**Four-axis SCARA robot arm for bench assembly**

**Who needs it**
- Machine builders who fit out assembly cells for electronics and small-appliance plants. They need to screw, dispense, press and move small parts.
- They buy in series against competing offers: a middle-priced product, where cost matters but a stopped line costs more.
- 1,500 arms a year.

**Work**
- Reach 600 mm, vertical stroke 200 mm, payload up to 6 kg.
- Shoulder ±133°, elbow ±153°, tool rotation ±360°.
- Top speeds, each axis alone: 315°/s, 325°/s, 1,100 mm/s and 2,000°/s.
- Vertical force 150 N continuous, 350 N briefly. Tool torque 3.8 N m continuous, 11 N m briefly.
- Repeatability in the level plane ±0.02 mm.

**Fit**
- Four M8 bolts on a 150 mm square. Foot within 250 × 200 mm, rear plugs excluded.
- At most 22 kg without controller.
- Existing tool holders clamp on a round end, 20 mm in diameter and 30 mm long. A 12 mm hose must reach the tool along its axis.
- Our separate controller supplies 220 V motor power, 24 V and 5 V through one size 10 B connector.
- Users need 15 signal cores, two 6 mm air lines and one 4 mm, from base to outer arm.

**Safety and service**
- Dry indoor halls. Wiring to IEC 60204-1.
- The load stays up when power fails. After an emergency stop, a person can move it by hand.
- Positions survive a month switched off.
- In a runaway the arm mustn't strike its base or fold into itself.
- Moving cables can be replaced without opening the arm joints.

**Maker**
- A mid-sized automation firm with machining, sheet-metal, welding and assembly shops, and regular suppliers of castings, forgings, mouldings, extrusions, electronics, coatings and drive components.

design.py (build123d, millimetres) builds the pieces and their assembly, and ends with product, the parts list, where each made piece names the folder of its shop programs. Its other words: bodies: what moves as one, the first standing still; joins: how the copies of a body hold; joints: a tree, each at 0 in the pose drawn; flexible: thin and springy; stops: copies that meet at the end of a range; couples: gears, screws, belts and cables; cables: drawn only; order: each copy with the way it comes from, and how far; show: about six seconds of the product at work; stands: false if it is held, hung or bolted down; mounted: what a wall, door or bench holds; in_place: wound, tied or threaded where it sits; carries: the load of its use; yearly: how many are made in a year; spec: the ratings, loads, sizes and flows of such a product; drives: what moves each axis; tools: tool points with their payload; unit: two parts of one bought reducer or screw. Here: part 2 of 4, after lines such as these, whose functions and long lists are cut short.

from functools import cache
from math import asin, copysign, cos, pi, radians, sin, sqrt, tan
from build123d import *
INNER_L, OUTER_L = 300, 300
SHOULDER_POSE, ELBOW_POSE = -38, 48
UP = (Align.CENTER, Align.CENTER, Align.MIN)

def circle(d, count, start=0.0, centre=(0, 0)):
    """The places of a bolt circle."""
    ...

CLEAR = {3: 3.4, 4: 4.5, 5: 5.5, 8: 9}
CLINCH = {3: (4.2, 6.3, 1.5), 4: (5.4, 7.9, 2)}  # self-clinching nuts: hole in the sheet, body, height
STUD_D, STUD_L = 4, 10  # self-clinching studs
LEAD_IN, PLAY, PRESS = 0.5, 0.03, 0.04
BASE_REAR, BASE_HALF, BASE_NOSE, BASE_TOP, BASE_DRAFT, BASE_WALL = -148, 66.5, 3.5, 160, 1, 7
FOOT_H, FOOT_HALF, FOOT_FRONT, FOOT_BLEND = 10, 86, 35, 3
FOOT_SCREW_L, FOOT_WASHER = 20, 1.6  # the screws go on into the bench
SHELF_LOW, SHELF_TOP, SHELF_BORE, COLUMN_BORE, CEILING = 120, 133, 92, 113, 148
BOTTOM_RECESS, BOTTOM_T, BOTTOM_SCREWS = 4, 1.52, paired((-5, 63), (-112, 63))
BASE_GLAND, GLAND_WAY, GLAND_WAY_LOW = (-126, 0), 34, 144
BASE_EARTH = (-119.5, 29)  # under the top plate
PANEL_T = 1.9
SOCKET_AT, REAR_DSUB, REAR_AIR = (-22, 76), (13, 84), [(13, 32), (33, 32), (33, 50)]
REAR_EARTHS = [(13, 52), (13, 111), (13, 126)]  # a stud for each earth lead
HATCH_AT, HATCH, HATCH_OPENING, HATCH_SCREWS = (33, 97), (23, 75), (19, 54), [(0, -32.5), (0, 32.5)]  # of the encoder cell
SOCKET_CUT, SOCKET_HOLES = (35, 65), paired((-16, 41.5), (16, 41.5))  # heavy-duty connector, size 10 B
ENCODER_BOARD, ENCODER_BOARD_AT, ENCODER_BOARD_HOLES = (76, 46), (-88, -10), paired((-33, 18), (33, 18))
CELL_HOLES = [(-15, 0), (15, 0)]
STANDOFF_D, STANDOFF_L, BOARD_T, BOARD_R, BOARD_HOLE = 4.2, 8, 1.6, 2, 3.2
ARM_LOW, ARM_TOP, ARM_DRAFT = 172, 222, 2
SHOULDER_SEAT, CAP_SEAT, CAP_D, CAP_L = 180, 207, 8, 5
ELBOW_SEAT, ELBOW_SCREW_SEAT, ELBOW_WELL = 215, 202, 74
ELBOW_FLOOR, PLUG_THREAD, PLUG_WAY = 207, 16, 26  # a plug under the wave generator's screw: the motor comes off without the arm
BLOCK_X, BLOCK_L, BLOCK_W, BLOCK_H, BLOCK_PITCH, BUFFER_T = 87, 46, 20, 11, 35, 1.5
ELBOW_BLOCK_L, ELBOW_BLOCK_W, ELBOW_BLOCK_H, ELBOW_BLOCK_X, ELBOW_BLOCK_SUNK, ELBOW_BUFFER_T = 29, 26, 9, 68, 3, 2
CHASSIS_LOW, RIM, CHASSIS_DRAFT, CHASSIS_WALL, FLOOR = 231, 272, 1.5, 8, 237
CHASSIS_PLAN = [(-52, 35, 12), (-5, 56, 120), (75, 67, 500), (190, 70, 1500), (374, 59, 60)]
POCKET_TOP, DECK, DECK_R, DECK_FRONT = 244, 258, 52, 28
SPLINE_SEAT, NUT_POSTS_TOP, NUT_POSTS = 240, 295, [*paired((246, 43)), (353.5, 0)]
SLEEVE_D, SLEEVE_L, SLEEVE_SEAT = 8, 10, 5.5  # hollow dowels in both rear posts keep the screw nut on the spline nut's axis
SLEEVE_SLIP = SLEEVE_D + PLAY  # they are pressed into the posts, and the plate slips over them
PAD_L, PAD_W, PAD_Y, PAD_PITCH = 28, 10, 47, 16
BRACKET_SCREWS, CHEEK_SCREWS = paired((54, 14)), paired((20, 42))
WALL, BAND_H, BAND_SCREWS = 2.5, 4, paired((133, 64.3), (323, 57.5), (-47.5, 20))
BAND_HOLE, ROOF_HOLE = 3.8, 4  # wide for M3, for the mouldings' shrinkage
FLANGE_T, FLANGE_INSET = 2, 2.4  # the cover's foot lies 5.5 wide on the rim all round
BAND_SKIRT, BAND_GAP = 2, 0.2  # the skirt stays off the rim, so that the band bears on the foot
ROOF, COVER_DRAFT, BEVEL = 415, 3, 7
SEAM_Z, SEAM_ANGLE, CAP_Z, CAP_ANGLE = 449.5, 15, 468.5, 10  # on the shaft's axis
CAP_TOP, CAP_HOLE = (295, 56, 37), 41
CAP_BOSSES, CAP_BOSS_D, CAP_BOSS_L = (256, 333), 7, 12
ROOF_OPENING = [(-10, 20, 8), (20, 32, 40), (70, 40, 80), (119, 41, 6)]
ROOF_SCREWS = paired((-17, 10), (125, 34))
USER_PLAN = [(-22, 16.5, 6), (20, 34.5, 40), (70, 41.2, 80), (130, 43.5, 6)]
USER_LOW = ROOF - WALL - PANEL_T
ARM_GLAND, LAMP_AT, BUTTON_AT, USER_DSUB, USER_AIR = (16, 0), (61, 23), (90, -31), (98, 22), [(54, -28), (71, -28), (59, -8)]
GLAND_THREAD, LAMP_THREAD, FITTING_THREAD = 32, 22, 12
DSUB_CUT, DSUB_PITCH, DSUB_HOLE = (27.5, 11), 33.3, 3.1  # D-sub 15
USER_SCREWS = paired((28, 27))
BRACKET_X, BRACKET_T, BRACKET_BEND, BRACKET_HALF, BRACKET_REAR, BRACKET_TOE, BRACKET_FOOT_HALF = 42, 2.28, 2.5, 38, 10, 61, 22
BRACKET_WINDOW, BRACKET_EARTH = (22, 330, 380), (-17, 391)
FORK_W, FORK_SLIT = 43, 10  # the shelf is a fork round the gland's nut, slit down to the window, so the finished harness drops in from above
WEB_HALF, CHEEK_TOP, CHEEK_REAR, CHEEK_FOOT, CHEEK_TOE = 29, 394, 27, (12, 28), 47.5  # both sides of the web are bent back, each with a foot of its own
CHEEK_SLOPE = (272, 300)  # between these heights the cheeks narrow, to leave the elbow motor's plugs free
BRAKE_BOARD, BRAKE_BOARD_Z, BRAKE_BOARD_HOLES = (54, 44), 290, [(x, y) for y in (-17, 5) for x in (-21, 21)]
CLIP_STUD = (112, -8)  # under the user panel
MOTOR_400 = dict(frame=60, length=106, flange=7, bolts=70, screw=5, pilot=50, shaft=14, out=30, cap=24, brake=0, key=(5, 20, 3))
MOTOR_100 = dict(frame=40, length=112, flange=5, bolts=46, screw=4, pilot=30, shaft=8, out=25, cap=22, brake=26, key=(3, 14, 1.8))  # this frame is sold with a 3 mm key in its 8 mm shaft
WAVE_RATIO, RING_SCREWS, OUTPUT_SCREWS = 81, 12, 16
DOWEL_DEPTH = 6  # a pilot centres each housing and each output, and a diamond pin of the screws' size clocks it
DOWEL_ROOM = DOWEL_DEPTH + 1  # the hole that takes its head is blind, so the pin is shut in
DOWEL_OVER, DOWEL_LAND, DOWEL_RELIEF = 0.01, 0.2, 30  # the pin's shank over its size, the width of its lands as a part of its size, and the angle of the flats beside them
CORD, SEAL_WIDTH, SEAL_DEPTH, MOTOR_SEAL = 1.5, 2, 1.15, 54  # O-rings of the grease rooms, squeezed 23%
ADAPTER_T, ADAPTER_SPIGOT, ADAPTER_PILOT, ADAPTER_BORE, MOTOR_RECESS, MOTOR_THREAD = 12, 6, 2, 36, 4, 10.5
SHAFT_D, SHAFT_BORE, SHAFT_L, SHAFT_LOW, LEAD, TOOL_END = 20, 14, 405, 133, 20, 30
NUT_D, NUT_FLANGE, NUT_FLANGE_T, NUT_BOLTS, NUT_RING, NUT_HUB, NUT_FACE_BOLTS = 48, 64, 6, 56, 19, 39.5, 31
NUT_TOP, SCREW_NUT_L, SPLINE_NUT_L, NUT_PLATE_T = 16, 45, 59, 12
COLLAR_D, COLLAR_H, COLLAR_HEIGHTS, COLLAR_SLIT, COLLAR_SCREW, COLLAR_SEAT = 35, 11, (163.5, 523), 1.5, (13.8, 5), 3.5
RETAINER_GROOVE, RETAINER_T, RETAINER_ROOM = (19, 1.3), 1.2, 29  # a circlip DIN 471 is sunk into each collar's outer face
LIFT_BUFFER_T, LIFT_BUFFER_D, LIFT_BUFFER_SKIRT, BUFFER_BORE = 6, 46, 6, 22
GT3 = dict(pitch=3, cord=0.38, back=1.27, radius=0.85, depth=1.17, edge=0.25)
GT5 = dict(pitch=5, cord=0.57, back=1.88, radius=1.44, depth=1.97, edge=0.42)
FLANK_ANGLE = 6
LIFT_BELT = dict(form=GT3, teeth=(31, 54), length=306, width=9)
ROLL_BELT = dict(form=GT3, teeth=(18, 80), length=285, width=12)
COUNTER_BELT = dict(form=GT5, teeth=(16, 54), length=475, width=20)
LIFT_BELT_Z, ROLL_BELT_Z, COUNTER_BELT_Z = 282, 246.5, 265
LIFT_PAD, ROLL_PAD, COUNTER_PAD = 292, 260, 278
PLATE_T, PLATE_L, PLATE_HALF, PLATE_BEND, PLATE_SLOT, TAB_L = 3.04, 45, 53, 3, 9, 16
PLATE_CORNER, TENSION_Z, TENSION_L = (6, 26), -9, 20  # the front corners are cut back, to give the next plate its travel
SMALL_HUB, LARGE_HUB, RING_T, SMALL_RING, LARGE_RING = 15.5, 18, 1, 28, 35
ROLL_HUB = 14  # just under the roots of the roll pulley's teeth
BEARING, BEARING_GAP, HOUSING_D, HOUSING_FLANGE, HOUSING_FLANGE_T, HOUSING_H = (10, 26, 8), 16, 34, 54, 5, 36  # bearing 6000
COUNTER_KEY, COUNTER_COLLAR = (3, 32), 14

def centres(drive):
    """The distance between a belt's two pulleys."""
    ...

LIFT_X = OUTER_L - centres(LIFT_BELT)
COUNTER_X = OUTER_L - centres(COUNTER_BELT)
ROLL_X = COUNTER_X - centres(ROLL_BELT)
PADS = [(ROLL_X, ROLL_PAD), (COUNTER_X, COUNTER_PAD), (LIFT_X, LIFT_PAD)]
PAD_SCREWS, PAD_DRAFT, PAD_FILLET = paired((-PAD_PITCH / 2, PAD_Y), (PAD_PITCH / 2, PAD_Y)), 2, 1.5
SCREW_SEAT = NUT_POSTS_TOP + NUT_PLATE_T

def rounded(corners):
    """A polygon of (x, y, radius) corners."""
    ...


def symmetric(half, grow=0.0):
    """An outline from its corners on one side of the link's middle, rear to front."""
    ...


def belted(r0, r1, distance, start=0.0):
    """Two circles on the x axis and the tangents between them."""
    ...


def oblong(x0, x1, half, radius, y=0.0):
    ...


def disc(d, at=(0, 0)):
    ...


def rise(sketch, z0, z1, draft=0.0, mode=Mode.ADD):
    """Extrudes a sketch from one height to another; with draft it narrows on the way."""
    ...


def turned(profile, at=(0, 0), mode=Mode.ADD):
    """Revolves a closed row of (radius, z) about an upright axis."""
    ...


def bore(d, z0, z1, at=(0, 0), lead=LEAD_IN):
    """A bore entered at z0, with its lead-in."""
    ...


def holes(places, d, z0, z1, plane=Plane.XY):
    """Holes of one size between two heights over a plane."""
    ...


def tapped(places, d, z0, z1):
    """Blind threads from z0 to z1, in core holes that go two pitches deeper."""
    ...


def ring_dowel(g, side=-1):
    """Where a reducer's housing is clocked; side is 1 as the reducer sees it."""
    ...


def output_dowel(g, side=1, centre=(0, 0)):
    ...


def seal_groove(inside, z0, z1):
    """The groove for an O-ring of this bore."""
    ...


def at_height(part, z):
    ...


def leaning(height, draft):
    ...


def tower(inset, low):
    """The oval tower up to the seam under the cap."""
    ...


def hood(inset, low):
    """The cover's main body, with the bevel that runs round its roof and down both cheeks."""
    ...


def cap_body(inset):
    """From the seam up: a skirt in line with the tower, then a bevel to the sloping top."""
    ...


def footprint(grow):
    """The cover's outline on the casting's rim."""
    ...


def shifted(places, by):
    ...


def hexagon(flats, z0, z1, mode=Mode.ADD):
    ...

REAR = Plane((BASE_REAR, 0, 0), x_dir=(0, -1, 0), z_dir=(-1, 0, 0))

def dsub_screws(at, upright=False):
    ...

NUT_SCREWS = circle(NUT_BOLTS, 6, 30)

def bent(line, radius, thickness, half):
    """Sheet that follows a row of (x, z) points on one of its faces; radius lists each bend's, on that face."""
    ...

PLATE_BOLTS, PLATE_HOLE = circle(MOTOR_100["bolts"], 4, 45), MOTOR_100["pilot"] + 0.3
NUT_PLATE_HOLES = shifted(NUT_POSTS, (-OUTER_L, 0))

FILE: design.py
def nut_plate_plan():
    return symmetric([(-61, 50, 6), (-45, 50, 20), (0, 38, 60), (59, 7, 7)])


def make_nut_plate():
    with BuildPart() as plate:
        rise(nut_plate_plan(), 0, NUT_PLATE_T)
        bore(NUT_D, NUT_PLATE_T, 0)
        holes(NUT_SCREWS, 4, 0, NUT_PLATE_T)
        holes(NUT_PLATE_HOLES, CLEAR[5], 0, NUT_PLATE_T)
        holes(NUT_PLATE_HOLES[:2], SLEEVE_SLIP, 0, SLEEVE_SEAT)
    return plate.part


def tip_radius(form, teeth):
    return round(teeth * form["pitch"] / pi / 2 - form["cord"], 2)


@cache
def rim_outline(pitch, teeth):
    """The section of a pulley bar: round grooves with slightly open flanks, and rounded tips."""
    form = {GT3["pitch"]: GT3, GT5["pitch"]: GT5}[pitch]
    tip, r, flank = tip_radius(form, teeth), form["radius"], radians(FLANK_ANGLE)
    root = tip - form["depth"]
    x, y = root + r * (1 - sin(flank)), r * cos(flank)
    mouth = y + leaning(tip + 1 - x, FLANK_ANGLE)
    with BuildSketch() as groove:
        with BuildLine():
            ThreePointArc((x, y), (root, 0), (x, -y))
            Polyline((x, -y), (tip + 1, -mouth), (tip + 1, mouth), (x, y))
        make_face()
    with BuildSketch() as rim:
        Circle(tip)
        with PolarLocations(0, teeth):
            add(groove.sketch, mode=Mode.SUBTRACT)
        fillet(rim.vertices().filter_by(lambda v: Vector(v).length > tip - 0.01), form["edge"])
    return rim.sketch


def toothed(form, teeth, z0, z1):
    rise(rim_outline(form["pitch"], teeth), z0, z1)


NUT_PULLEY_BORE, NUT_WEB = SHAFT_D + 2, 4
SCREW_PULLEY = dict(form=LIFT_BELT["form"], teeth=LIFT_BELT["teeth"][1], pilot=9, width=13, recess=0, screws=4)
SPLINE_PULLEY = dict(form=COUNTER_BELT["form"], teeth=COUNTER_BELT["teeth"][1], pilot=2, width=22, recess=70, screws=6)


def nut_pulley(form, teeth, pilot, width, recess, screws):
    """Bears on its nut's face at z = 0 and centres on the nut's hub."""
    with BuildPart() as pulley:
        toothed(form, teeth, -pilot, width - pilot)
        bore(NUT_HUB, -pilot, 0)
        holes([(0, 0)], NUT_PULLEY_BORE, 0, NUT_WEB)
        if recess:
            holes([(0, 0)], recess, NUT_WEB, width)
        holes(circle(NUT_FACE_BOLTS, screws), CLEAR[5], 0, NUT_WEB)
    return pulley.part


def make_screw_pulley():
    return nut_pulley(**SCREW_PULLEY)


def make_spline_pulley():
    return nut_pulley(**SPLINE_PULLEY)


SET_SCREW_OUT, PULLEY_KEYWAY = 3.8, 1.4  # a set screw stands this far beyond the teeth
LIFT_HALF, ROLL_HALF, COUNTER_HALF = (drive["width"] / 2 + 0.5 for drive in (LIFT_BELT, ROLL_BELT, COUNTER_BELT))
LIFT_PULLEY = dict(form=LIFT_BELT["form"], teeth=LIFT_BELT["teeth"][0], half=LIFT_HALF, hub=LARGE_HUB, ends=(-7, 12), shaft=MOTOR_100["shaft"], screw=4)
ROLL_PULLEY = dict(form=ROLL_BELT["form"], teeth=ROLL_BELT["teeth"][0], half=ROLL_HALF, hub=ROLL_HUB, ends=(-8, 13.5), shaft=MOTOR_100["shaft"], screw=3)
PINION = dict(form=COUNTER_BELT["form"], teeth=COUNTER_BELT["teeth"][0], half=COUNTER_HALF, hub=SMALL_HUB, ends=(-12, 13), shaft=BEARING[0], screw=0)


def small_pulley(form, teeth, half, hub, ends, shaft, screw):
    """Its belt's middle is z = 0; a guide ring is pressed on at each side. A key drives it; on a motor, a set screw across from the key holds its height."""
    r, (low, top) = (hub + PRESS) / 2, ends
    with BuildPart() as pulley:
        turned([(0, low), (r - 0.3, low), (r, low + 0.3), (r, top - 0.3), (r - 0.3, top), (0, top)])
        toothed(form, teeth, -half, half)
        holes([(0, 0)], shaft, low, top)
        rise(oblong(0, shaft / 2 + PULLEY_KEYWAY, COUNTER_KEY[0] / 2, 0), low, top, mode=Mode.SUBTRACT)
        if screw:
            holes([(0, half + SET_SCREW_OUT)], screw, -hub, 0, Plane.YZ)
    return pulley.part


def make_spline_pinion():
    return small_pulley(**PINION)


def make_lift_pulley():
    return small_pulley(**LIFT_PULLEY)


def make_roll_pulley():
    return small_pulley(**ROLL_PULLEY)


def ring(outside, inside, height):
    with BuildPart() as part:
        turned([(inside / 2, 0), (outside / 2, 0), (outside / 2, height), (inside / 2, height)])
    return part.part


def make_small_guide_ring():
    return ring(SMALL_RING, SMALL_HUB, RING_T)


def make_large_guide_ring():
    return ring(LARGE_RING, LARGE_HUB, RING_T)


def make_roll_guide_ring():
    return ring(SMALL_RING, ROLL_HUB, RING_T)


# heights on the countershaft, from the middle of its pinion
(PINION_LOW, COUNTER_SHOULDER), COUNTER_HUB_L = PINION["ends"], 10
COUNTER_BEARING = COUNTER_PAD + PLATE_T - COUNTER_BELT_Z
COUNTER_LOW, COUNTER_TOP = PINION_LOW - COUNTER_HUB_L + 0.3, COUNTER_BEARING + 2 * BEARING[2] + BEARING_GAP - 0.3
COUNTER_KEY_Z, COUNTER_KEY_DEPTH, COUNTER_THREAD = COUNTER_LOW + 1 + COUNTER_KEY[1] / 2, 1.8, 8
JOURNAL_D, END_D = BEARING[0] + 0.01, BEARING[0] - 0.02


def make_countershaft():
    """One key drives pinion and pulley, which the end screw draws against its collar."""
    collar, journal, end = COUNTER_COLLAR / 2, JOURNAL_D / 2, END_D / 2
    with BuildPart() as shaft:
        turned([(0, COUNTER_LOW), (end - 0.3, COUNTER_LOW), (end, COUNTER_LOW + 0.3), (end, COUNTER_SHOULDER), (collar, COUNTER_SHOULDER),
                (collar, COUNTER_BEARING), (journal, COUNTER_BEARING), (journal, COUNTER_TOP - LEAD_IN), (journal - LEAD_IN, COUNTER_TOP), (0, COUNTER_TOP)])
        with BuildSketch(Plane.YZ.offset(BEARING[0] / 2 - COUNTER_KEY_DEPTH)):
            with Locations((0, COUNTER_KEY_Z)):
                SlotOverall(COUNTER_KEY[1], COUNTER_KEY[0], rotation=90)
        extrude(amount=COUNTER_KEY[0], mode=Mode.SUBTRACT)
        tapped([(0, 0)], 4, COUNTER_LOW, COUNTER_LOW + COUNTER_THREAD)
        tapped([(0, 0)], 4, COUNTER_TOP, COUNTER_TOP - COUNTER_THREAD)
    return shaft.part


COUNTER_PULLEY_W, COUNTER_RECESS, KEYWAY_TO = 13.5, 64, BEARING[0] / 2 + PULLEY_KEYWAY


def make_counter_pulley():
    """Bears on the pinion at z = 0."""
    with BuildPart() as pulley:
        toothed(ROLL_BELT["form"], ROLL_BELT["teeth"][1], -COUNTER_PULLEY_W, 0)
        bore(BEARING[0], 0, -COUNTER_HUB_L, lead=0.3)
        holes([(0, 0)], COUNTER_RECESS, -COUNTER_PULLEY_W, -COUNTER_HUB_L)
        rise(oblong(0, KEYWAY_TO, COUNTER_KEY[0] / 2, 0), -COUNTER_HUB_L, 0, mode=Mode.SUBTRACT)
    return pulley.part


HOUSING_PILOT, HOUSING_LIP, CIRCLIP_Z, CIRCLIP_GROOVE = 3, 23.6, 2 * BEARING[2] + BEARING_GAP, (27.2, 1.3)  # DIN 472, 26 mm bore


def make_bearing_housing():
    pilot, flange, body, c = MOTOR_100["pilot"] / 2, HOUSING_FLANGE / 2, HOUSING_D / 2, LEAD_IN
    with BuildPart() as housing:
        turned([(0, -HOUSING_PILOT), (pilot - c, -HOUSING_PILOT), (pilot, c - HOUSING_PILOT), (pilot, 0), (flange, 0), (flange, HOUSING_FLANGE_T - c), (flange - c, HOUSING_FLANGE_T), (body, HOUSING_FLANGE_T), (body, HOUSING_H - c), (body - c, HOUSING_H), (0, HOUSING_H)])
        bore(BEARING[1], HOUSING_H, 0)
        holes([(0, 0)], HOUSING_LIP, -HOUSING_PILOT, 0)
        holes([(0, 0)], CIRCLIP_GROOVE[0], CIRCLIP_Z, CIRCLIP_Z + CIRCLIP_GROOVE[1])
        holes(PLATE_BOLTS, CLEAR[4], 0, HOUSING_FLANGE_T)
    return housing.part


# A matched pair between the two bearings: the end screw clamps the inner rings and the circlip holds the outer ones, so neither loads the balls.
INNER_SPACER, OUTER_SPACER = (COUNTER_COLLAR, BEARING[0] + 0.2), (BEARING[1] - 0.2, 22)


def make_inner_spacer():
    return ring(*INNER_SPACER, BEARING_GAP)


def make_outer_spacer():
    return ring(*OUTER_SPACER, BEARING_GAP)


COLLAR_BORE = 7.4  # the notch for the clamp screw


def make_stop_collar():
    r, c = COLLAR_D / 2, LEAD_IN
    across = Plane((COLLAR_SCREW[0], 0, COLLAR_SCREW[1]), x_dir=(1, 0, 0), z_dir=(0, 1, 0))
    with BuildPart() as collar:
        turned([(0, 0), (r - c, 0), (r, c), (r, COLLAR_H - c), (r - c, COLLAR_H), (0, COLLAR_H)])
        bore(SHAFT_D, 0, COLLAR_H)
        holes([(0, 0)], RETAINER_ROOM, COLLAR_H - RETAINER_T, COLLAR_H)
        rise(oblong(0, r, COLLAR_SLIT / 2, 0), 0, COLLAR_H, mode=Mode.SUBTRACT)
        with BuildSketch(across.offset(COLLAR_SEAT)):
            SlotCenterPoint((r / 2, 0), (0, 0), COLLAR_BORE)
        extrude(amount=r, mode=Mode.SUBTRACT)
        holes([(0, 0)], CLEAR[4], 0, r, across)
        holes([(0, 0)], 4, -r, 0, across)
    return collar.part


def make_lift_buffer():
    r, hub = LIFT_BUFFER_D / 2, NUT_HUB / 2 - 0.5
    with BuildPart() as buffer:
        turned([(hub + LEAD_IN, -LIFT_BUFFER_SKIRT), (r, -LIFT_BUFFER_SKIRT), (r - 0.1, 0), (COLLAR_D / 2 + 1, LIFT_BUFFER_T), (BUFFER_BORE / 2 + 0.1, LIFT_BUFFER_T), (BUFFER_BORE / 2, 0), (hub, 0), (hub, 1 - LIFT_BUFFER_SKIRT)])
    return buffer.part


def bracket_web_holes():
    """What is cut from the bracket's upright web, in (y, z)."""
    half, low, top = BRACKET_WINDOW
    with BuildSketch() as shape:
        add(oblong(-half, half, (top - low) / 2, 8, (top + low) / 2))
        with Locations(*shifted(BRAKE_BOARD_HOLES, (0, BRAKE_BOARD_Z))):
            Circle(STANDOFF_D / 2)
    return shape.sketch


def shelf_fork():
    """What is cut from the bracket's shelf, in (x, y)."""
    return oblong(-FORK_W, ARM_GLAND[0] + FORK_W / 2, FORK_W / 2, FORK_W / 2 - 0.5)


BRACKET_NECK, SHELF_TAPER = DECK + 9, [(BRACKET_REAR, WEB_HALF), (USER_SCREWS[0][0] + 4, BRACKET_HALF)]
CHEEK_FRONT, CHEEK_LOW, CHEEK_Y, CHEEK_RELIEF = BRACKET_X - BRACKET_BEND, DECK + BRACKET_T + BRACKET_BEND, WEB_HALF + BRACKET_BEND, 4
CHEEK_OUTLINE = [(CHEEK_FRONT, BRACKET_NECK), (CHEEK_FOOT[1], BRACKET_NECK), (CHEEK_FOOT[1], CHEEK_LOW), (CHEEK_FOOT[0], CHEEK_LOW),
                 (CHEEK_FOOT[0], CHEEK_SLOPE[0]), (CHEEK_REAR, CHEEK_SLOPE[1]), (CHEEK_REAR, CHEEK_TOP), (CHEEK_FRONT, CHEEK_TOP)]  # x, z


def bracket_cheek():
    """The flange on the bracket's left side, with both its bends and its foot."""
    r, t = BRACKET_BEND, BRACKET_T
    with BuildPart() as cheek:
        extrude(Plane.XZ.offset(-CHEEK_Y) * rounded([(x, z, 0) for x, z in CHEEK_OUTLINE]), t, dir=(0, 1, 0))
        revolve(Plane.XZ.offset(-WEB_HALF) * oblong(BRACKET_X, BRACKET_X + t, (CHEEK_TOP - BRACKET_NECK) / 2, 0, (CHEEK_TOP + BRACKET_NECK) / 2).face(), Axis((CHEEK_FRONT, WEB_HALF, 0), (0, 0, 1)), 90)
        revolve(Plane.XY.offset(CHEEK_LOW) * oblong(*CHEEK_FOOT, t / 2, 0, CHEEK_Y + t / 2).face(), Axis((0, CHEEK_Y + t + r, CHEEK_LOW), (1, 0, 0)), 90)
        rise(oblong(*CHEEK_FOOT, (CHEEK_TOE - CHEEK_Y - t - r) / 2, 0, (CHEEK_TOE + CHEEK_Y + t + r) / 2), DECK, DECK + t)
    return cheek.part


def make_harness_bracket():
    """A channel on three feet, which carries the conduit without the cover."""
    under, cheek = USER_LOW - BRACKET_T, bracket_cheek()
    with BuildPart() as bracket:
        bent([(BRACKET_TOE, DECK + BRACKET_T), (BRACKET_X + BRACKET_T, DECK + BRACKET_T), (BRACKET_X + BRACKET_T, USER_LOW), (BRACKET_REAR, USER_LOW)], [BRACKET_BEND, BRACKET_BEND + BRACKET_T], BRACKET_T, BRACKET_HALF)
        for s in (-1, 1):
            for half, top in ((BRACKET_FOOT_HALF, BRACKET_NECK), (WEB_HALF, CHEEK_TOP + CHEEK_RELIEF)):
                rise(oblong(BRACKET_X, BRACKET_TOE, (BRACKET_HALF - half) / 2, 0, s * (BRACKET_HALF + half) / 2), DECK, top, mode=Mode.SUBTRACT)
            rise(rounded([(x, s * y, 0) for x, y in (*SHELF_TAPER, (BRACKET_REAR, BRACKET_HALF))]), under, USER_LOW, mode=Mode.SUBTRACT)
        add([cheek, cheek.mirror(Plane.XZ)])
        extrude(Plane.YZ.offset(BRACKET_X) * bracket_web_holes(), BRACKET_T, dir=(1, 0, 0), mode=Mode.SUBTRACT)
        holes([BRACKET_EARTH], STUD_D, BRACKET_X, BRACKET_X + BRACKET_T, Plane.YZ)
        holes(BRACKET_SCREWS + CHEEK_SCREWS, CLEAR[4], DECK, DECK + BRACKET_T)
        rise(shelf_fork(), under, USER_LOW, mode=Mode.SUBTRACT)
        rise(oblong(ARM_GLAND[0], BRACKET_TOE, FORK_SLIT / 2, 0), BRACKET_WINDOW[2] - 1, USER_LOW, mode=Mode.SUBTRACT)
        holes(USER_SCREWS, CLINCH[3][0], under, USER_LOW)
    return bracket.part


def user_blank():
    with BuildSketch() as shape:
        add(symmetric(USER_PLAN))
        for places, d in (([ARM_GLAND], GLAND_THREAD + 0.4), ([LAMP_AT], LAMP_THREAD + 0.4), ([BUTTON_AT, *USER_AIR], FITTING_THREAD + 0.4), (USER_SCREWS, CLEAR[3]), (ROOF_SCREWS, CLINCH[3][0])):
            with Locations(*places):
                Circle(d / 2, mode=Mode.SUBTRACT)
        with Locations(USER_DSUB):
            RectangleRounded(*DSUB_CUT, 2, mode=Mode.SUBTRACT)
    return shape.sketch


def make_user_panel():
    with BuildPart() as panel:
        rise(user_blank(), 0, PANEL_T)
        holes(dsub_screws(USER_DSUB), DSUB_HOLE, 0, PANEL_T)
        holes([CLIP_STUD], STUD_D, 0, PANEL_T)
    return panel.part


def cap_seat(x):
    return CAP_Z - leaning(x - OUTER_L, CAP_ANGLE) - CAP_BOSS_L


def seam_height(x):
    return SEAM_Z - leaning(x - OUTER_L, SEAM_ANGLE)


@cache
def cover_outside():
    with BuildPart() as outside:
        add([hood(0, RIM), tower(0, RIM)])
        with BuildPart() as foot:
            rise(symmetric(CHASSIS_PLAN, -FLANGE_INSET), RIM, RIM + FLANGE_T)
            for x, y in BAND_SCREWS:  # notches for the band's screws, open outward
                out = Vector(-1, 0) if x < 0 else Vector(0, y).normalized()
                with BuildSketch() as notch:
                    SlotCenterPoint(Vector(x, y) + out * BAND_HOLE, (x, y), BAND_HOLE)
                rise(notch.sketch, RIM, RIM + FLANGE_T, mode=Mode.SUBTRACT)
        for x in CAP_BOSSES:  # hollow seats for the cap's bosses
            seat = cap_seat(x)
            turned([(0, seam_height(x) - 3), (7, seam_height(x) - 3), (6.5, seat + 1), (CAP_BOSS_D / 2 + 0.3, seat + 1), (CAP_BOSS_D / 2 + 0.2, seat), (0, seat)], (x, 0))
    return outside.part


@cache
def cover_room():
    with BuildPart() as room:
        add([hood(WALL, RIM - 1), tower(WALL, RIM - 1)])
        for x in CAP_BOSSES:
            turned([(0, seam_height(x) - 6), (4.4, seam_height(x) - 6), (4, cap_seat(x) - 2), (0, cap_seat(x) - 2)], (x, 0))
    return room.part


def cover_openings():
    with BuildPart() as openings:
        rise(symmetric(ROOF_OPENING), ROOF - WALL - 1, ROOF + 1)
        for at in ROOF_SCREWS:
            rise(disc(ROOF_HOLE, at), ROOF - WALL - 1, ROOF + 1)
        rise(disc(CAP_HOLE + 3, (OUTER_L, 0)), SEAM_Z - 12, SEAM_Z + 8, 1.5)
        for x in CAP_BOSSES:
            rise(disc(3.2, (x, 0)), cap_seat(x) - 3, cap_seat(x) + 0.5)
    return openings.part


def make_cover():
    with BuildPart() as cover:
        add(cover_outside())
        add(cover_room(), mode=Mode.SUBTRACT)
        add(cover_openings(), mode=Mode.SUBTRACT)
    return cover.part


@cache
def cap_room():
    with BuildPart() as room:
        add(cap_body(WALL))
        for x in CAP_BOSSES:
            seat, r = cap_seat(x), CAP_BOSS_D / 2
            turned([(1.2, seat), (r - 0.2, seat), (r, seat + CAP_BOSS_L), (0, seat + CAP_BOSS_L), (0, seat + 9), (1.1, seat + 9)], (x, 0), Mode.SUBTRACT)
    return room.part


def cap_opening():
    with BuildPart() as opening:
        rise(disc(CAP_HOLE + 0.6, (OUTER_L, 0)), CAP_Z - 10, CAP_Z + 6, 1.5)
    return opening.part


def make_cap():
    with BuildPart() as cap:
        add(cap_body(0))
        add(cap_room(), mode=Mode.SUBTRACT)
        add(cap_opening(), mode=Mode.SUBTRACT)
    return cap.part


def band_rebate():
    with BuildPart() as rebate:
        rise(symmetric(CHASSIS_PLAN, -BAND_SKIRT), RIM, RIM + FLANGE_T)
    return rebate.part


def band_outside():
    with BuildPart() as outside:
        rise(symmetric(CHASSIS_PLAN), RIM + BAND_GAP, RIM + BAND_H, 3)
        fillet(at_height(outside.part, RIM + BAND_H), 0.8)
    return outside.part


def make_band():
    """Slips over the cover and clamps its foot to the casting."""
    with BuildPart() as band:
        add(band_outside())
        add(band_rebate(), mode=Mode.SUBTRACT)
        rise(footprint(0.25), RIM, RIM + BAND_H, mode=Mode.SUBTRACT)
        holes(BAND_SCREWS, BAND_HOLE, RIM, RIM + BAND_H)
    return band.part


def board(size, places):
    with BuildPart() as bare:
        rise(oblong(-size[0] / 2, size[0] / 2, size[1] / 2, BOARD_R), 0, BOARD_T)
        holes(places, BOARD_HOLE, 0, BOARD_T)
    return bare.part


def make_encoder_board():
    return board(ENCODER_BOARD, ENCODER_BOARD_HOLES)


def make_brake_board():
    return board(BRAKE_BOARD, BRAKE_BOARD_HOLES)


# ---------------------------------------------------------------- bought parts

def screw(d, length, head, socket, depth):
    """A screw with this head outline, and a hexagon socket."""
    tip, top = min(0.12 * d, 0.6), head[-1][1]
    with BuildPart() as part:
        turned([(0, -length), (d / 2 - tip, -length), (d / 2, tip - length), *head, (0, top)])
        hexagon(socket, top - depth, top, Mode.SUBTRACT)
    return part.part


@cache
def cap_screw(d, length):
    r, socket = {3: (2.75, 2.5), 4: (3.5, 3), 5: (4.25, 4), 8: (6.5, 6)}[d]
    return screw(d, length, [(d / 2, 0), (r, 0), (r, 0.9 * d), (r - 0.09 * d, d)], socket, 0.55 * d)


@cache
def button_screw(d, length):
    r, h = 0.95 * d, 0.55 * d
    return screw(d, length, [(d / 2, 0), (r, 0), (r, 0.15 * h), (0.9 * r, 0.4 * h), (0.42 * r, h)], d / 2 + 0.5, 0.6 * h)


def low_screw(d, length):
    """DIN 7984."""
    return screw(d, length, [(d / 2, 0), (6.5, 0), (6.5, 4.4), (5.9, 5)], 5, 3.8)


def make_screw_plug():
    """DIN 908."""
    return screw(PLUG_THREAD, 12, [(PLUG_THREAD / 2, 0), (10.5, 0), (10.5, 3)], 8, 7.5)


@cache
def diamond_pin(d):
    """Its round shank is pressed in below z = 0. Its head bears on two lands along y, and so lets its hole lie 0.07 off along x."""
    shank, head, land, c = (d + DOWEL_OVER) / 2, (d - PLAY) / 2, DOWEL_LAND * d / 2, d / 10
    waist = land + leaning(head, DOWEL_RELIEF)
    with BuildPart() as pin:
        turned([(0, -DOWEL_DEPTH), (shank - c, -DOWEL_DEPTH), (shank, c - DOWEL_DEPTH), (shank, 0), (head, 0), (head, DOWEL_DEPTH - c), (head - c, DOWEL_DEPTH), (0, DOWEL_DEPTH)])
        for s in (-1, 1):
            rise(rounded([(s * x, y, 0) for x, y in ((waist, 0), (land, head), (d, head), (d, -head), (land, -head))]), 0, DOWEL_DEPTH, mode=Mode.SUBTRACT)
    return pin.part


def sunk_screw(d, length):
    return screw(d, length, [(d / 2, -0.62 * d), (1.12 * d, 0)], 2, 1.1)


def set_screw(d, length):
    return screw(d, length, [(d / 2, 0)], d / 2, 0.39 * length)


def chamfered_hexagon(flats, height):
    r, corner = flats / 2, flats / sqrt(3)
    drop = leaning(corner - r, 38)
    hexagon(flats, 0, height)
    turned([(0, 0), (r, 0), (corner, drop), (corner, height - drop), (r, height), (0, height)], mode=Mode.INTERSECT)


def plain_shank(d, z0, z1):
    way = 0.12 * d * (1 if z1 > z0 else -1)
    turned([(0, z0), (d / 2, z0), (d / 2, z1 - way), (d / 2 - abs(way), z1), (0, z1)])


def make_tension_screw():
    with BuildPart() as part:
        chamfered_hexagon(7, 2.8)
        plain_shank(4, 0, -TENSION_L)
    return part.part


def hex_nut(d, flats, height):
    with BuildPart() as nut:
        chamfered_hexagon(flats, height)
        holes([(0, 0)], d, 0, height)
    return nut.part


@cache
def clinch_nut(d):
    shank, body, height = CLINCH[d]
    with BuildPart() as nut:
        turned([(d / 2, -0.9), (shank / 2, -0.9), (shank / 2, 0), (body / 2, 0), (body / 2, height), (d / 2, height)])
    return nut.part


def make_stud():
    with BuildPart() as stud:
        plain_shank(STUD_D, 0, STUD_L)
    return stud.part


LUG_T, LUG_R, LUG_H, WASHER_T, LOCK_T = 0.8, 8.5, 10, 0.8, 0.9


def make_earth_lug():
    """A ring terminal, with its crimp barrel bent up."""
    with BuildPart() as lug:
        rise(disc(8) + oblong(0, LUG_R, 1.8, 0), 0, LUG_T)
        rise(disc(4, (LUG_R, 0)), 0, LUG_H)
        holes([(0, 0)], 4.3, 0, LUG_T)
    return lug.part


CLIP_T, CLIP_BORE, CLIP_LOOP = 1.6, 9, (12, 5.7)


def make_lead_clip():
    """A P-clip, closed; it bears on z = 0."""
    loop = Plane((-4.5, *CLIP_LOOP), z_dir=(1, 0, 0))
    with BuildPart() as clip:
        rise(oblong(-4.5, 4.5, CLIP_LOOP[0] / 2 + 2.5, 0, CLIP_LOOP[0] / 2 - 2.5), 0, CLIP_T)
        add(Solid.make_cylinder(CLIP_LOOP[1] - 0.1, 9, loop))
        holes([(0, 0)], CLIP_BORE, 0, 9, loop)
        holes([(0, 0)], 4.3, 0, CLIP_T)
    return clip.part


def make_edge_guard():
    """A channel strip round the bracket's window, in the web's plane; its two ends stand beside the slit."""
    (half, low, top), lip, wall = BRACKET_WINDOW, 3, 1.2
    window = lambda grow: oblong(-half - grow, half + grow, (top - low) / 2 + grow, 8 + grow, (top + low) / 2)
    with BuildPart() as guard:
        rise(window(lip) - window(-wall), -wall, BRACKET_T + wall)
        rise(window(lip) - window(0), 0, BRACKET_T, mode=Mode.SUBTRACT)
        rise(oblong(-FORK_SLIT / 2, FORK_SLIT / 2, 2 * lip, 0, top), -wall, BRACKET_T + wall, mode=Mode.SUBTRACT)
    return guard.part


def inline_plug(width, depth, length, key_at=0):
    """A plug, latched in its socket; z = 0 is where they meet. It only enters a socket that has its key in the same place."""
    with BuildPart() as pair:
        rise(oblong(-depth / 2, depth / 2, width / 2, 0.5), -length / 2, 0)
        rise(oblong(0.6 - depth / 2, depth / 2 - 0.6, width / 2 - 0.6, 0.5), 0, length / 2)
        rise(oblong(-depth / 2 - 1.4, 0, 1, 0, key_at), -length / 6, length / 3)
    return pair.part


def make_retainer():
    with BuildPart() as part:
        add(ring(24.2, RETAINER_GROOVE[0], RETAINER_T))
        for y in (-3.2, 3.2):
            rise(disc(4, (-11, y)), 0, RETAINER_T)
            holes([(-11, y)], 2, 0, RETAINER_T)
        rise(oblong(-RETAINER_ROOM, 0, 1.3, 0), 0, RETAINER_T, mode=Mode.SUBTRACT)
    return part.part

def make_tapping_screw():
    with BuildPart() as part:
        turned([(0, -9.5), (0.3, -9.5), (1.45, -7.2), (1.45, 0), (2.75, 0), (2.75, 1.4), (1.8, 2.4), (0, 2.4)])
        for size in ((3, 0.6), (0.6, 3)):
            with Locations((0, 0, 1.2)):
                Box(*size, 2, align=UP, mode=Mode.SUBTRACT)
    return part.part


def o_ring(inside):
    with BuildPart() as part:
        Torus((inside + CORD) / 2, CORD / 2)
    return part.part


def key(width, length):
    """A round-ended parallel key, standing on x = 0."""
    with BuildPart() as part:
        with BuildSketch(Plane.YZ):
            SlotOverall(length, width, rotation=90)
        extrude(amount=width)
    return part.part


def make_circlip():
    with BuildPart() as part:
        add(ring(CIRCLIP_GROOVE[0], 22.4, 1.2))
        rise(oblong(0, 20, 3, 0), 0, 1.2, mode=Mode.SUBTRACT)
    return part.part


def hole_plug(d):
    with BuildPart() as part:
        r = d / 2
        turned([(0, 0), (r - 0.6, 0), (r + 0.045, -0.6), (r + 0.045, 0.5 - CAP_L), (r - 0.4, -CAP_L), (r - 1.2, -CAP_L), (r - 1.2, -1.2), (0, -1.2)])
    return part.part


def motor_plan(m):
    """The stator's outline: a square, cut back at the corners to clear the screws."""
    with BuildSketch() as shape:
        Rectangle(m["frame"], m["frame"])
        Rectangle(*[m["bolts"] - 2 * m["screw"]] * 2, rotation=45, mode=Mode.INTERSECT)
    return shape.sketch


def plug(m, y, z, way):
    """A keyed socket on the motor's side with its plug, whose lead leaves this way."""
    with Locations((m["frame"] / 2 + 2.5, y, z)):
        Box(13, 12, 12)
        with Locations((0, 0, 6.5) if way != (0, 0, -1) else (0, 6.5, 0)):
            Box(9, *((4, 2) if way != (0, 0, -1) else (2, 4)))
    add(Solid.make_cylinder(3.6, 10, Plane(plug_end(m, y, z, way), z_dir=-Vector(way))))


def plug_end(m, y, z, way):
    return Vector(m["frame"] / 2 + 5, y, z) + Vector(way) * 10


SHOULDER_PLUGS = dict(power=(0, -55, (1, 0, 0)), encoder=(0, -94, (1, 0, 0)))
ELBOW_PLUGS = dict(power=(0, -40, (0, 0, -1)), encoder=(10, -72, (0, 0, -1)))
WRIST_PLUGS = dict(power=(0, -55, (0, -1, 0)), brake=(0, -78, (0, -1, 0)), encoder=(0, -101, (0, -1, 0)))


def rotor_span(m):
    return -m["length"] + m["cap"] + m["brake"] + 8, -m["flange"] - 8


def motor_case(m, plugs):
    """Flange and stator; the shaft leaves along +z."""
    low, top = rotor_span(m)
    with BuildPart() as case:
        rise(oblong(-m["frame"] / 2, m["frame"] / 2, m["frame"] / 2, m["screw"]), -m["flange"], 0)
        rise(motor_plan(m), low - 8, -m["flange"])
        rise(disc(m["pilot"] - PLAY), 0, 2.5)
        holes(circle(m["bolts"], 4, 45), CLEAR[m["screw"]], -m["flange"], 0)
        holes([(0, 0)], m["shaft"] + 0.1, low - 8, 2.5)
        holes([(0, 0)], m["frame"] / 2 + 1, low - 0.05, top + 0.05)
        plug(m, *plugs["power"])
    return case.part


def motor_brake(m, plugs):
    low = -m["length"] + m["cap"]
    with BuildPart() as brake:
        rise(motor_plan(m), low, low + m["brake"])
        holes([(0, 0)], m["shaft"] + 0.1, low, low + m["brake"])
        plug(m, *plugs["brake"])
    return brake.part


def motor_encoder(m, plugs):
    low = -m["length"]
    with BuildPart() as encoder:
        rise(disc(m["bolts"] - 2 * m["screw"] - 2), low, low + m["cap"])
        fillet(at_height(encoder.part, low), 3)
        holes([(0, 0)], m["shaft"] + 0.1, low + m["cap"] - 9, low + m["cap"])
        plug(m, *plugs["encoder"])
    return encoder.part


def key_seat(m):
    """Where the key lies, 2 mm short of the shaft's end."""
    _, length, depth = m["key"]
    return Pos(m["shaft"] / 2 - depth, 0, m["out"] - 2 - length / 2)


def motor_rotor(m):
    (low, top), r, end = rotor_span(m), (m["shaft"] - 0.01) / 2, -m["length"] + m["cap"] - 8
    with BuildPart() as rotor:
        turned([(0, end), (r, end), (r, low), (m["frame"] / 4, low), (m["frame"] / 4, top), (r, top), (r, m["out"] - LEAD_IN), (r - LEAD_IN, m["out"]), (0, m["out"])])
        add(key_seat(m) * key(*m["key"][:2]), mode=Mode.SUBTRACT)
        if not m["brake"]:
            holes([(0, 0)], 5, m["out"] - 12, m["out"])
    return rotor.part


def seal_sizes(g):
    """The bores of a reducer's two O-rings: under its housing and on its output."""
    return g["pilot"] + 9, g["wave"] + 4.5


RACE = (9, 14)


def reducer_housing(g):
    """The crossed roller bearing's outer ring, with the flexspline that is clamped to it."""
    cup, out, (a, b), top = g["wave"] / 2, g["out"] / 2 + 0.05, RACE, g["height"] - 2
    with BuildPart() as housing:
        turned([(g["pilot"] / 2, 0), (g["d"] / 2 - PLAY / 2, 0), (g["d"] / 2 - PLAY / 2, g["ring"]), (out, g["ring"]), (out, b + 0.05), (out + 2.5, (a + b) / 2), (out, a - 0.05), (out, 4.5),
                (cup + 0.9, 4.5), (cup + 0.9, top), (cup + 0.1, top), (cup + 0.1, 2.3), (g["pilot"] / 2, 2.3)])
        holes(circle(g["bolts"], RING_SCREWS, 15), CLEAR[g["screw"]], 0, g["ring"])
        holes(ring_dowel(g, 1), g["screw"], 0, DOWEL_ROOM)
        if g["holding"]:
            holes(circle(g["bolts"], g["holding"]), CLEAR[g["screw"]], 0, g["ring"])
        seal_groove(seal_sizes(g)[0], 0, SEAL_DEPTH)
    return housing.part


def reducer_output(g):
    """The bearing's inner ring, with the circular spline."""
    inside, out, (a, b), top = g["wave"] / 2 + 1, (g["out"] - PLAY) / 2, RACE, g["height"]
    with BuildPart() as output:
        turned([(inside, 5), (out, 5), (out, a), (out + 2.45, (a + b) / 2), (out, b), (out, top - LEAD_IN), (out - LEAD_IN, top), (inside, top)])
        holes(circle(g["out_bolts"], OUTPUT_SCREWS), g["screw"], top - 10, top)
        holes(output_dowel(g), g["screw"], top - DOWEL_ROOM, top)
        seal_groove(seal_sizes(g)[1], top - SEAL_DEPTH, top)
    return output.part


WAVE_LIP = 3


def wave_generator(g):
    end, top, cam, r = g["shaft_end"], g["height"] - 2, g["wave"] / 2, MOTOR_400["shaft"] / 2
    with BuildPart() as wave:
        turned([(r + LEAD_IN, end - 14), (13, end - 14), (13, top - 10), (cam, top - 10), (cam, top), (9, top), (9, end + WAVE_LIP), (2.75, end + WAVE_LIP), (2.75, end), (r, end), (r, end - 14 + LEAD_IN)])
        rise(oblong(0, r + 2.3, MOTOR_400["key"][0] / 2, 0), end - 14, end, mode=Mode.SUBTRACT)
    return wave.part


TRACKS, TRACK_R, TRACK_D = (90, 210, 330), 10.7, 3.2


def make_shaft():
    """Hollow ball screw spline: three straight tracks cross a right-hand helix; a flat on the tool end."""
    r, first, turns = SHAFT_D / 2, TOOL_END + 14, 19
    with BuildPart() as groove:
        with BuildSketch(Plane.XZ):
            with Locations((TRACK_R, 0)):
                Circle(TRACK_D / 2)
        sweep(path=Edge.make_helix(LEAD, LEAD, TRACK_R), is_frenet=True)
    with BuildPart() as shaft:
        turned([(SHAFT_BORE / 2, 0), (r - 0.8, 0), (r - 0.01, 0.8), (r - 0.01, SHAFT_L - 0.8), (r - 0.8, SHAFT_L), (SHAFT_BORE / 2, SHAFT_L)])
        with Locations(*[(0, 0, first + k * LEAD) for k in range(turns)]):
            add(groove.part, mode=Mode.SUBTRACT)
        holes([circle(2 * TRACK_R - 0.4, 1, a)[0] for a in TRACKS], TRACK_D, 0, SHAFT_L)
        rise(oblong(-r, r, 1, 0, -r), 9, 23, mode=Mode.SUBTRACT)
        for z in (COLLAR_HEIGHTS[0] + RETAINER_T - RETAINER_GROOVE[1], COLLAR_HEIGHTS[1] + COLLAR_H - RETAINER_T):  # the circlips' grooves
            rise(disc(SHAFT_D + 2) - disc(RETAINER_GROOVE[0]), z - SHAFT_LOW, z - SHAFT_LOW + RETAINER_GROOVE[1], mode=Mode.SUBTRACT)
    return shaft.part


NUT_RACE = (NUT_HUB / 2 + 0.05, -10, -3)


def make_nut_ring():
    """The outer ring of a nut's support bearing; its flange bears on z = 0."""
    (inside, a, b), r = NUT_RACE, (NUT_D - PLAY) / 2
    with BuildPart() as part:
        turned([(inside, -NUT_RING), (r - LEAD_IN, -NUT_RING), (r, LEAD_IN - NUT_RING), (r, 0), (NUT_FLANGE / 2, 0), (NUT_FLANGE / 2, NUT_FLANGE_T), (inside, NUT_FLANGE_T),
                (inside, b + 0.05), (inside + 1.8, b + 0.05), (inside + 1.8, a - 0.05), (inside, a - 0.05)])
        holes(NUT_SCREWS, CLEAR[4], 0, NUT_FLANGE_T)
    return part.part


def nut_body(length, tail):
    (_, a, b), r, low, inside = NUT_RACE, (NUT_HUB - PLAY) / 2, NUT_TOP - length, SHAFT_D / 2 + 0.02
    step = [(tail / 2, low), (tail / 2, -NUT_RING), (r, -NUT_RING)] if tail else [(r, low)]
    turned([(inside, low), *step, (r, a), (r + 1.8, a), (r + 1.8, b), (r, b), (r, NUT_TOP), (inside, NUT_TOP)])


def make_screw_nut():
    low = NUT_TOP - SCREW_NUT_L
    with BuildPart() as nut:
        nut_body(SCREW_NUT_L, None)
        holes(circle(NUT_FACE_BOLTS, SCREW_PULLEY["screws"]), 5, low, low + 10)
    return nut.part


def make_spline_nut():
    with BuildPart() as nut:
        nut_body(SPLINE_NUT_L, 35)
        for a in TRACKS:  # its rows of balls
            rise(disc(TRACK_D - 0.06, circle(2 * TRACK_R - 0.4, 1, a)[0]), NUT_TOP - SPLINE_NUT_L + 6, NUT_TOP - 6)
        holes(circle(NUT_FACE_BOLTS, SPLINE_PULLEY["screws"]), 5, NUT_TOP - 10, NUT_TOP)
    return nut.part


def belt(drive):
    """A toothed belt, from its small pulley at the origin along +x."""
    (small, large), back, half = (tip_radius(drive["form"], n) + 0.02 for n in drive["teeth"]), drive["form"]["back"], drive["width"] / 2
    with BuildPart() as part:
        rise(belted(small + back, large + back, centres(drive)), -half, half)
        rise(belted(small, large, centres(drive)), -half, half, mode=Mode.SUBTRACT)
    return part.part


GLAND_H, GLAND_L, CONDUIT_D, GLAND_BORE = 39, 10, 25, 25.4
# The leads and air tubes fill 53% of the conduit's 21 mm bore: diameter, and place across the arch and outward
# Each lead is a torsion-rated robot cable: thin-walled 600 V ETFE cores, the encoders' under a braided screen, in a 0.5 mm PUR sheath that runs unbroken from plug to plug.
POWER_D, ENCODER_D, BRAKE_D, USER_D, EARTH_D = 4.2, 4.2, 3.4, 5, 2.2
BUNDLE = dict(elbow_power=(POWER_D, 1.2, -8), roll_power=(POWER_D, 8.1, -0.1), lift_power=(POWER_D, 6.6, 4.7),
              elbow_encoder=(ENCODER_D, 6.5, -4.8), roll_encoder=(ENCODER_D, 1.8, -3.1), lift_encoder=(ENCODER_D, 2.6, 7.7),
              brakes=(BRAKE_D, -3.4, -7.8), earth=(EARTH_D, -7.7, -4.2), user=(USER_D, 1.6, 2.4), air_1=(6, -3.2, 6.4), air_2=(6, -7.1, 0.9), air_3=(4, -3.1, -3.3))
# In the base the harness ends in plugs, each of which passes the way under the top plate: width, depth, length, and where they hang
# No plug fits another's socket (IEC 60204-1, 13.4.5): the three for 220 V have their keys in different places, and every other one has a housing of its own.
POWER_PLUG, BRAKE_PLUG, USER_PLUG, EARTH_PLUG, CELL_PLUG = (10, 9, 28), (13, 5, 20), (25, 9, 28), (8, 5, 24), (6, 5, 16)
POWER_KEYS = dict(elbow_power=-3, lift_power=0, roll_power=3)
PLUGS_AT = dict(elbow_power=(-84, 10, 90), lift_power=(-84, 23, 90), roll_power=(-84, 36, 90), brakes=(-84, -4, 90), user=(-66, -20, 88), earth=(-110, -14, 80), cell=(-112, -48, 62))


def make_gland():
    with BuildPart() as gland:
        hexagon(41, 12, 31)
        turned([(0, 12), (21, 12), (24, 14), (24, 29), (21, 31), (0, 31)], mode=Mode.INTERSECT)
        turned([(0, -GLAND_L), (GLAND_THREAD / 2, -GLAND_L), (GLAND_THREAD / 2, 0), (20, 0), (20, 5), (18, 6), (18, 12), (20, 12), (20, GLAND_H), (0, GLAND_H)])
        fillet(at_height(gland.part, GLAND_H), 6)
        holes([(0, 0)], GLAND_BORE, -GLAND_L, GLAND_H)
    return gland.part


def make_gland_insert():
    """Rubber, slit to each hole: it grips every lead and shuts the gland's bore. z = 0 is its middle."""
    with BuildPart() as insert:
        rise(disc(GLAND_BORE), -GLAND_L / 2, GLAND_L / 2)
        for d, *at in BUNDLE.values():
            holes([at], d, -GLAND_L / 2, GLAND_L / 2)
    return insert.part


def lock_nut(thread, flats, height):
    with BuildPart() as nut:
        hexagon(flats, -height, 0)
        holes([(0, 0)], thread, -height, 0)
    return nut.part


FITTING_L = 16


def fitting(tube):
    """A bulkhead union with a push-in mouth at each end."""
    with BuildPart() as part:
        hexagon(14, 0, 6)
        turned([(0, -FITTING_L), (4.5, -FITTING_L), (4.5, -12), (FITTING_THREAD / 2, -12), (FITTING_THREAD / 2, 0), (5.8, 6), (5.8, 10), (0, 10)])
        holes([(0, 0)], tube + 0.1, -FITTING_L, 10)
    return part.part


def release_ring(tube):
    with BuildPart() as part:
        turned([(tube / 2, 10), (tube / 2 + 1.2, 10), (tube / 2 + 1.2, 11.5), (tube / 2 + 2.5, 11.5), (tube / 2 + 2.5, 13.5), (tube / 2, 13.5)])
    return part.part


LAMP_L, BUTTON_L, DSUB_L, DSUB_BUSH, JACK_L = 20, 16, 7, 4.5, 6


def make_lamp():
    with BuildPart() as lamp:
        turned([(0, -LAMP_L), (8, -LAMP_L), (8, -10), (LAMP_THREAD / 2, -10), (LAMP_THREAD / 2, 0), (14, 0), (14, 18.5), (0, 18.5)])
        fillet(at_height(lamp.part, 18.5), 10.5)
    return lamp.part


def make_button_body():
    with BuildPart() as body:
        turned([(0, -BUTTON_L), (4.5, -BUTTON_L), (4.5, -9), (FITTING_THREAD / 2, -9), (FITTING_THREAD / 2, 0), (8.5, 0), (8.5, 7.5), (0, 7.5)])
    return body.part


def make_button_cap():
    with BuildPart() as cap:
        rise(disc(14.5), 7.5, 11.5)
        fillet(at_height(cap.part, 11.5), 1)
    return cap.part


def make_dsub():
    """Mounted from behind its panel, whose back is z = 0; a threaded bush is riveted into each ear."""
    with BuildPart() as socket:
        rise(oblong(-19.6, 19.6, 6.3, 1), -1, 0)
        rise(oblong(-13.2, 13.2, 5, 2), -DSUB_L, -1)
        rise(rounded([(-11.3, -4, 2), (11.3, -4, 2), (12.7, 4, 2), (-12.7, 4, 2)]), 0, 6.2)
        holes([((k - 7) * 1.37, 1.42 - 2.84 * (k % 2)) for k in range(15)], 1.2, 1, 6.2)
        for at in dsub_screws((0, 0)):
            rise(disc(5.5, at), -DSUB_BUSH, -1)
        holes(dsub_screws((0, 0)), 3, -DSUB_BUSH, 0)
    return socket.part


def make_jack_screw():
    with BuildPart() as part:
        hexagon(4.75, 0, 4.4)
        rise(disc(3), -JACK_L, 0)
        holes([(0, 0)], 2.8, 1, 4.4)
    return part.part


SOCKET_FLANGE, INSERT_L = 4, 18


def make_socket_housing():
    with BuildPart() as housing:
        rise(oblong(-21.5, 21.5, 46.5, 4), 0, SOCKET_FLANGE)
        rise(oblong(-21.5, 21.5, 36.5, 4), SOCKET_FLANGE, 28)
        rise(oblong(-17, 17, 32, 2), 0, 28, mode=Mode.SUBTRACT)
        holes(SOCKET_HOLES, CLEAR[4], 0, SOCKET_FLANGE)
    return housing.part


def make_socket_insert():
    """The male half: the robot is the load, and the controller's cable ends in shrouded female contacts."""
    power, signal = [(6 * i - 12, -6 * j - 6) for i in range(5) for j in range(4)], [(4.5 * i - 11.25, 5 * j + 8) for i in range(6) for j in range(4)]
    with BuildPart() as insert:
        rise(oblong(-17, 17, 32, 2), -INSERT_L, 24)
        rise(oblong(-15.5, 15.5, 30.5, 1), 12, 24, mode=Mode.SUBTRACT)
        for places, d in ((power, 1.6), (signal, 1)):
            with Locations(*[(x, y, 12) for x, y in places]):
                Cylinder(d / 2, 9, align=UP)
    return insert.part


def make_socket_lever():
    hook = [(5, 8, 4), (48, 6, 1), (48, 15, 4), (38, 30, 10), (28, 46, 7), (15, 46, 5), (14, 38, 1), (22, 38, 3), (22, 29, 3), (6, 25, 5)]
    with BuildPart() as lever:
        for x in (-24.5, 22):
            extrude(Plane.YZ.offset(x) * rounded(hook), 2.5, dir=(1, 0, 0))
        holes([(27, 15)], 3, -26, 26, Plane.YZ)
        rise(oblong(-22, 22, 1.25, 0, 46.75), 7, 14)
        for x in (-26, 21.5):
            add(Solid.make_cylinder(3, 4.5, Plane((x, 16, 15), z_dir=(1, 0, 0))))
    return lever.part


CELL_D, CELL_L, CELL_Z, HOLDER_FLOOR, HOLDER_WALL = 14.3, 50, 13.5, 1.4, 1.1
CELL_END = CELL_L / 2 + HOLDER_WALL


def make_cell_holder():
    """A thin tray with a low wall at each end and two springy fingers round the cell."""
    grip = CELL_D - 0.06
    with BuildPart() as holder:
        with BuildSketch(Plane.YZ):
            with Locations((0, CELL_Z)):
                Circle(grip / 2 + HOLDER_WALL)
            with Locations((-4, 0), (4, 0)):
                Rectangle(HOLDER_WALL, CELL_Z - 4, align=(Align.CENTER, Align.MIN))
            with Locations((0, CELL_Z)):
                Circle(grip / 2, mode=Mode.SUBTRACT)
        extrude(amount=8, both=True)
        split(bisect_by=Plane.XY.offset(CELL_Z + 3), keep=Keep.BOTTOM)
        rise(oblong(-CELL_END, CELL_END, 8.2, 0), 0, HOLDER_FLOOR)
        for x in (-CELL_END, CELL_L / 2):
            rise(oblong(x, x + HOLDER_WALL, 8.2, 0), 0, CELL_Z - 3)
        holes(CELL_HOLES, CLEAR[3], 0, HOLDER_FLOOR)
    return holder.part


def make_cell():
    with BuildPart() as cell:
        turned([(0, 0), (CELL_D / 2, 0), (CELL_D / 2, CELL_L - 1), (2.5, CELL_L - 1), (2.5, CELL_L), (0, CELL_L)])
    return cell.part


# ---------------------------------------------------------------- where everything stands

BENCH = Pos(0, 0, FOOT_SCREW_L - FOOT_WASHER - FOOT_H)  # its face, above the tips of the foot screws
INNER = BENCH * Rot(0, 0, SHOULDER_POSE)
OUTER = INNER * Pos(INNER_L, 0, 0) * Rot(0, 0, ELBOW_POSE)
QUILL = OUTER * Pos(OUTER_L, 0, 0)
DOWN, ALONG_X = Rot(180, 0, 0), Rot(0, 90, 0)
SHOULDER_MOTOR = BENCH * Pos(0, 0, SHELF_TOP - ADAPTER_SPIGOT) * Rot(0, 0, 180)
SHOULDER_GEAR = BENCH * Pos(0, 0, SHELF_TOP + ADAPTER_T) * Rot(0, 0, 180)
SHOULDER_OUTPUT = INNER * Pos(0, 0, SHELF_TOP + ADAPTER_T)
ELBOW_MOTOR = OUTER * Pos(0, 0, DECK) * Rot(0, 0, 90) * DOWN  # its plugs face the open left side, and pull straight off once the cover is lifted
ELBOW_GEAR = OUTER * Pos(0, 0, POCKET_TOP) * DOWN
ELBOW_OUTPUT = INNER * Pos(INNER_L, 0, POCKET_TOP) * DOWN
PLATES = [OUTER * Pos(x, 0, top) for x, top in PADS]
ROLL_MOTOR, LIFT_MOTOR = (plate * Pos(0, 0, PLATE_T) * Rot(0, 0, 90) * DOWN for plate in PLATES[::2])
ROLL_WHEEL = OUTER * Pos(ROLL_X, 0, ROLL_BELT_Z) * Rot(0, 0, 90)
LIFT_WHEEL = OUTER * Pos(LIFT_X, 0, LIFT_BELT_Z) * Rot(0, 0, 90) * DOWN
COUNTER = OUTER * Pos(COUNTER_X, 0, COUNTER_BELT_Z)
HOUSING = PLATES[1] * Pos(0, 0, PLATE_T)
SPLINE, SCREW = QUILL * Pos(0, 0, SPLINE_SEAT), QUILL * Pos(0, 0, SCREW_SEAT)
SPLINE_WHEEL, SCREW_WHEEL = SPLINE * Pos(0, 0, NUT_TOP), SCREW * Pos(0, 0, NUT_TOP - SCREW_NUT_L) * DOWN
COLLARS = [QUILL * Pos(0, 0, COLLAR_HEIGHTS[0] + COLLAR_H) * DOWN, QUILL * Pos(0, 0, COLLAR_HEIGHTS[1])]
BLOCK = INNER * Pos(BLOCK_X, 0, ARM_LOW) * DOWN
ELBOW_BLOCK = OUTER * Pos(ELBOW_BLOCK_X, 0, CHASSIS_LOW + ELBOW_BLOCK_SUNK) * DOWN
ELBOW_PLUG = INNER * Pos(INNER_L, 0, ELBOW_SCREW_SEAT) * DOWN
BOTTOM = BENCH * Pos(0, 0, BOTTOM_RECESS - BOTTOM_T)
ENCODER_PCB = BOTTOM * Pos(*ENCODER_BOARD_AT, STANDOFF_L)
REAR_SEAT, REAR_FACE = BENCH * REAR.location, BENCH * REAR.offset(PANEL_T).location
SOCKET, HATCH_FACE = REAR_FACE * Pos(*SOCKET_AT), REAR_FACE * Pos(*HATCH_AT, PANEL_T)
HOLDER = HATCH_FACE * DOWN * Pos(0, 0, STANDOFF_L) * Rot(0, 0, 90)
INLINE = {name: BENCH * Pos(*at) for name, at in PLUGS_AT.items()}
USER = OUTER * Pos(0, 0, USER_LOW + PANEL_T)
WEB = OUTER * Plane.YZ.offset(BRACKET_X).location
BRAKE_PCB = WEB * Pos(0, BRAKE_BOARD_Z, STANDOFF_L)
DSUBS = [REAR_SEAT * Pos(*REAR_DSUB) * Rot(0, 0, 90), USER * Pos(*USER_DSUB, -PANEL_T)]
AIR = [REAR_FACE * Pos(*at) for at in REAR_AIR] + [USER * Pos(*at) for at in USER_AIR]
AIR_6, AIR_4 = [AIR[k] for k in (0, 1, 3, 4)], [AIR[k] for k in (2, 5)]
BUTTON, LAMP = USER * Pos(*BUTTON_AT), USER * Pos(*LAMP_AT)
GLANDS = [BENCH * Pos(*BASE_GLAND, BASE_TOP), USER * Pos(*ARM_GLAND)]
STUDS = [*(REAR_FACE * Pos(*at) * Rot(0, 180, 0) for at in REAR_EARTHS), WEB * Pos(*BRACKET_EARTH, BRACKET_T) * Rot(0, 180, 0) * Rot(0, 0, -45)]
EARTH_SEATS = [*(at * Pos(0, 0, PANEL_T) for at in STUDS[:3]), STUDS[3] * Pos(0, 0, BRACKET_T), BENCH * Pos(*BASE_EARTH, CEILING) * DOWN]
EARTH_STACK, CLIP = LUG_T + WASHER_T + LOCK_T, USER * Pos(*CLIP_STUD, -PANEL_T) * Rot(0, 180, 0)
TENSION_TIP, BACKWARD = -PAD_L / 2 - leaning(1.2 - TENSION_Z, PAD_DRAFT), Rot(0, -90, 0)

# the conduit's arch stands in the upright plane through both glands
ARCH_FROM, ARCH_TO = ((at * Pos(0, 0, GLAND_H)).position for at in GLANDS)
SPAN, UPWARD = Vector(ARCH_TO.X - ARCH_FROM.X, ARCH_TO.Y - ARCH_FROM.Y, 0), Vector(0, 0, 1)
ALONG = SPAN.normalized()
ACROSS = UPWARD.cross(ALONG)
INSERTS = [Plane(at.position - UPWARD * GLAND_L / 2, x_dir=ACROSS, z_dir=UPWARD * s).location for at, s in zip(GLANDS, (1, -1))]

# sockets on the two boards, in each board's own plane
ENCODER_SOCKETS = dict(controller=(-14, 13), shoulder=(16, 6), elbow=(-19, -5), lift=(-19, -15), roll=(1, -15), cell=(14, 17))
BRAKE_SOCKETS = dict(controller=(-15, 16), button=(-4.5, 16), lamp=(3.5, 16), roll=(11, 16), lift=(18.5, 16))


def on(frame, places, z, part, turn=Location()):
    """Copies of a part at places in a frame."""
    return [frame * Pos(x, y, z) * turn * part for x, y in places]


def clocking(frame, g, places, z, turn=Location()):
    """Diamond pins round a joint's axis, each with its lands across the line to that axis."""
    return [frame * Plane((x, y, z), x_dir=(x, y, 0)).location * turn * diamond_pin(g["screw"]) for x, y in places]
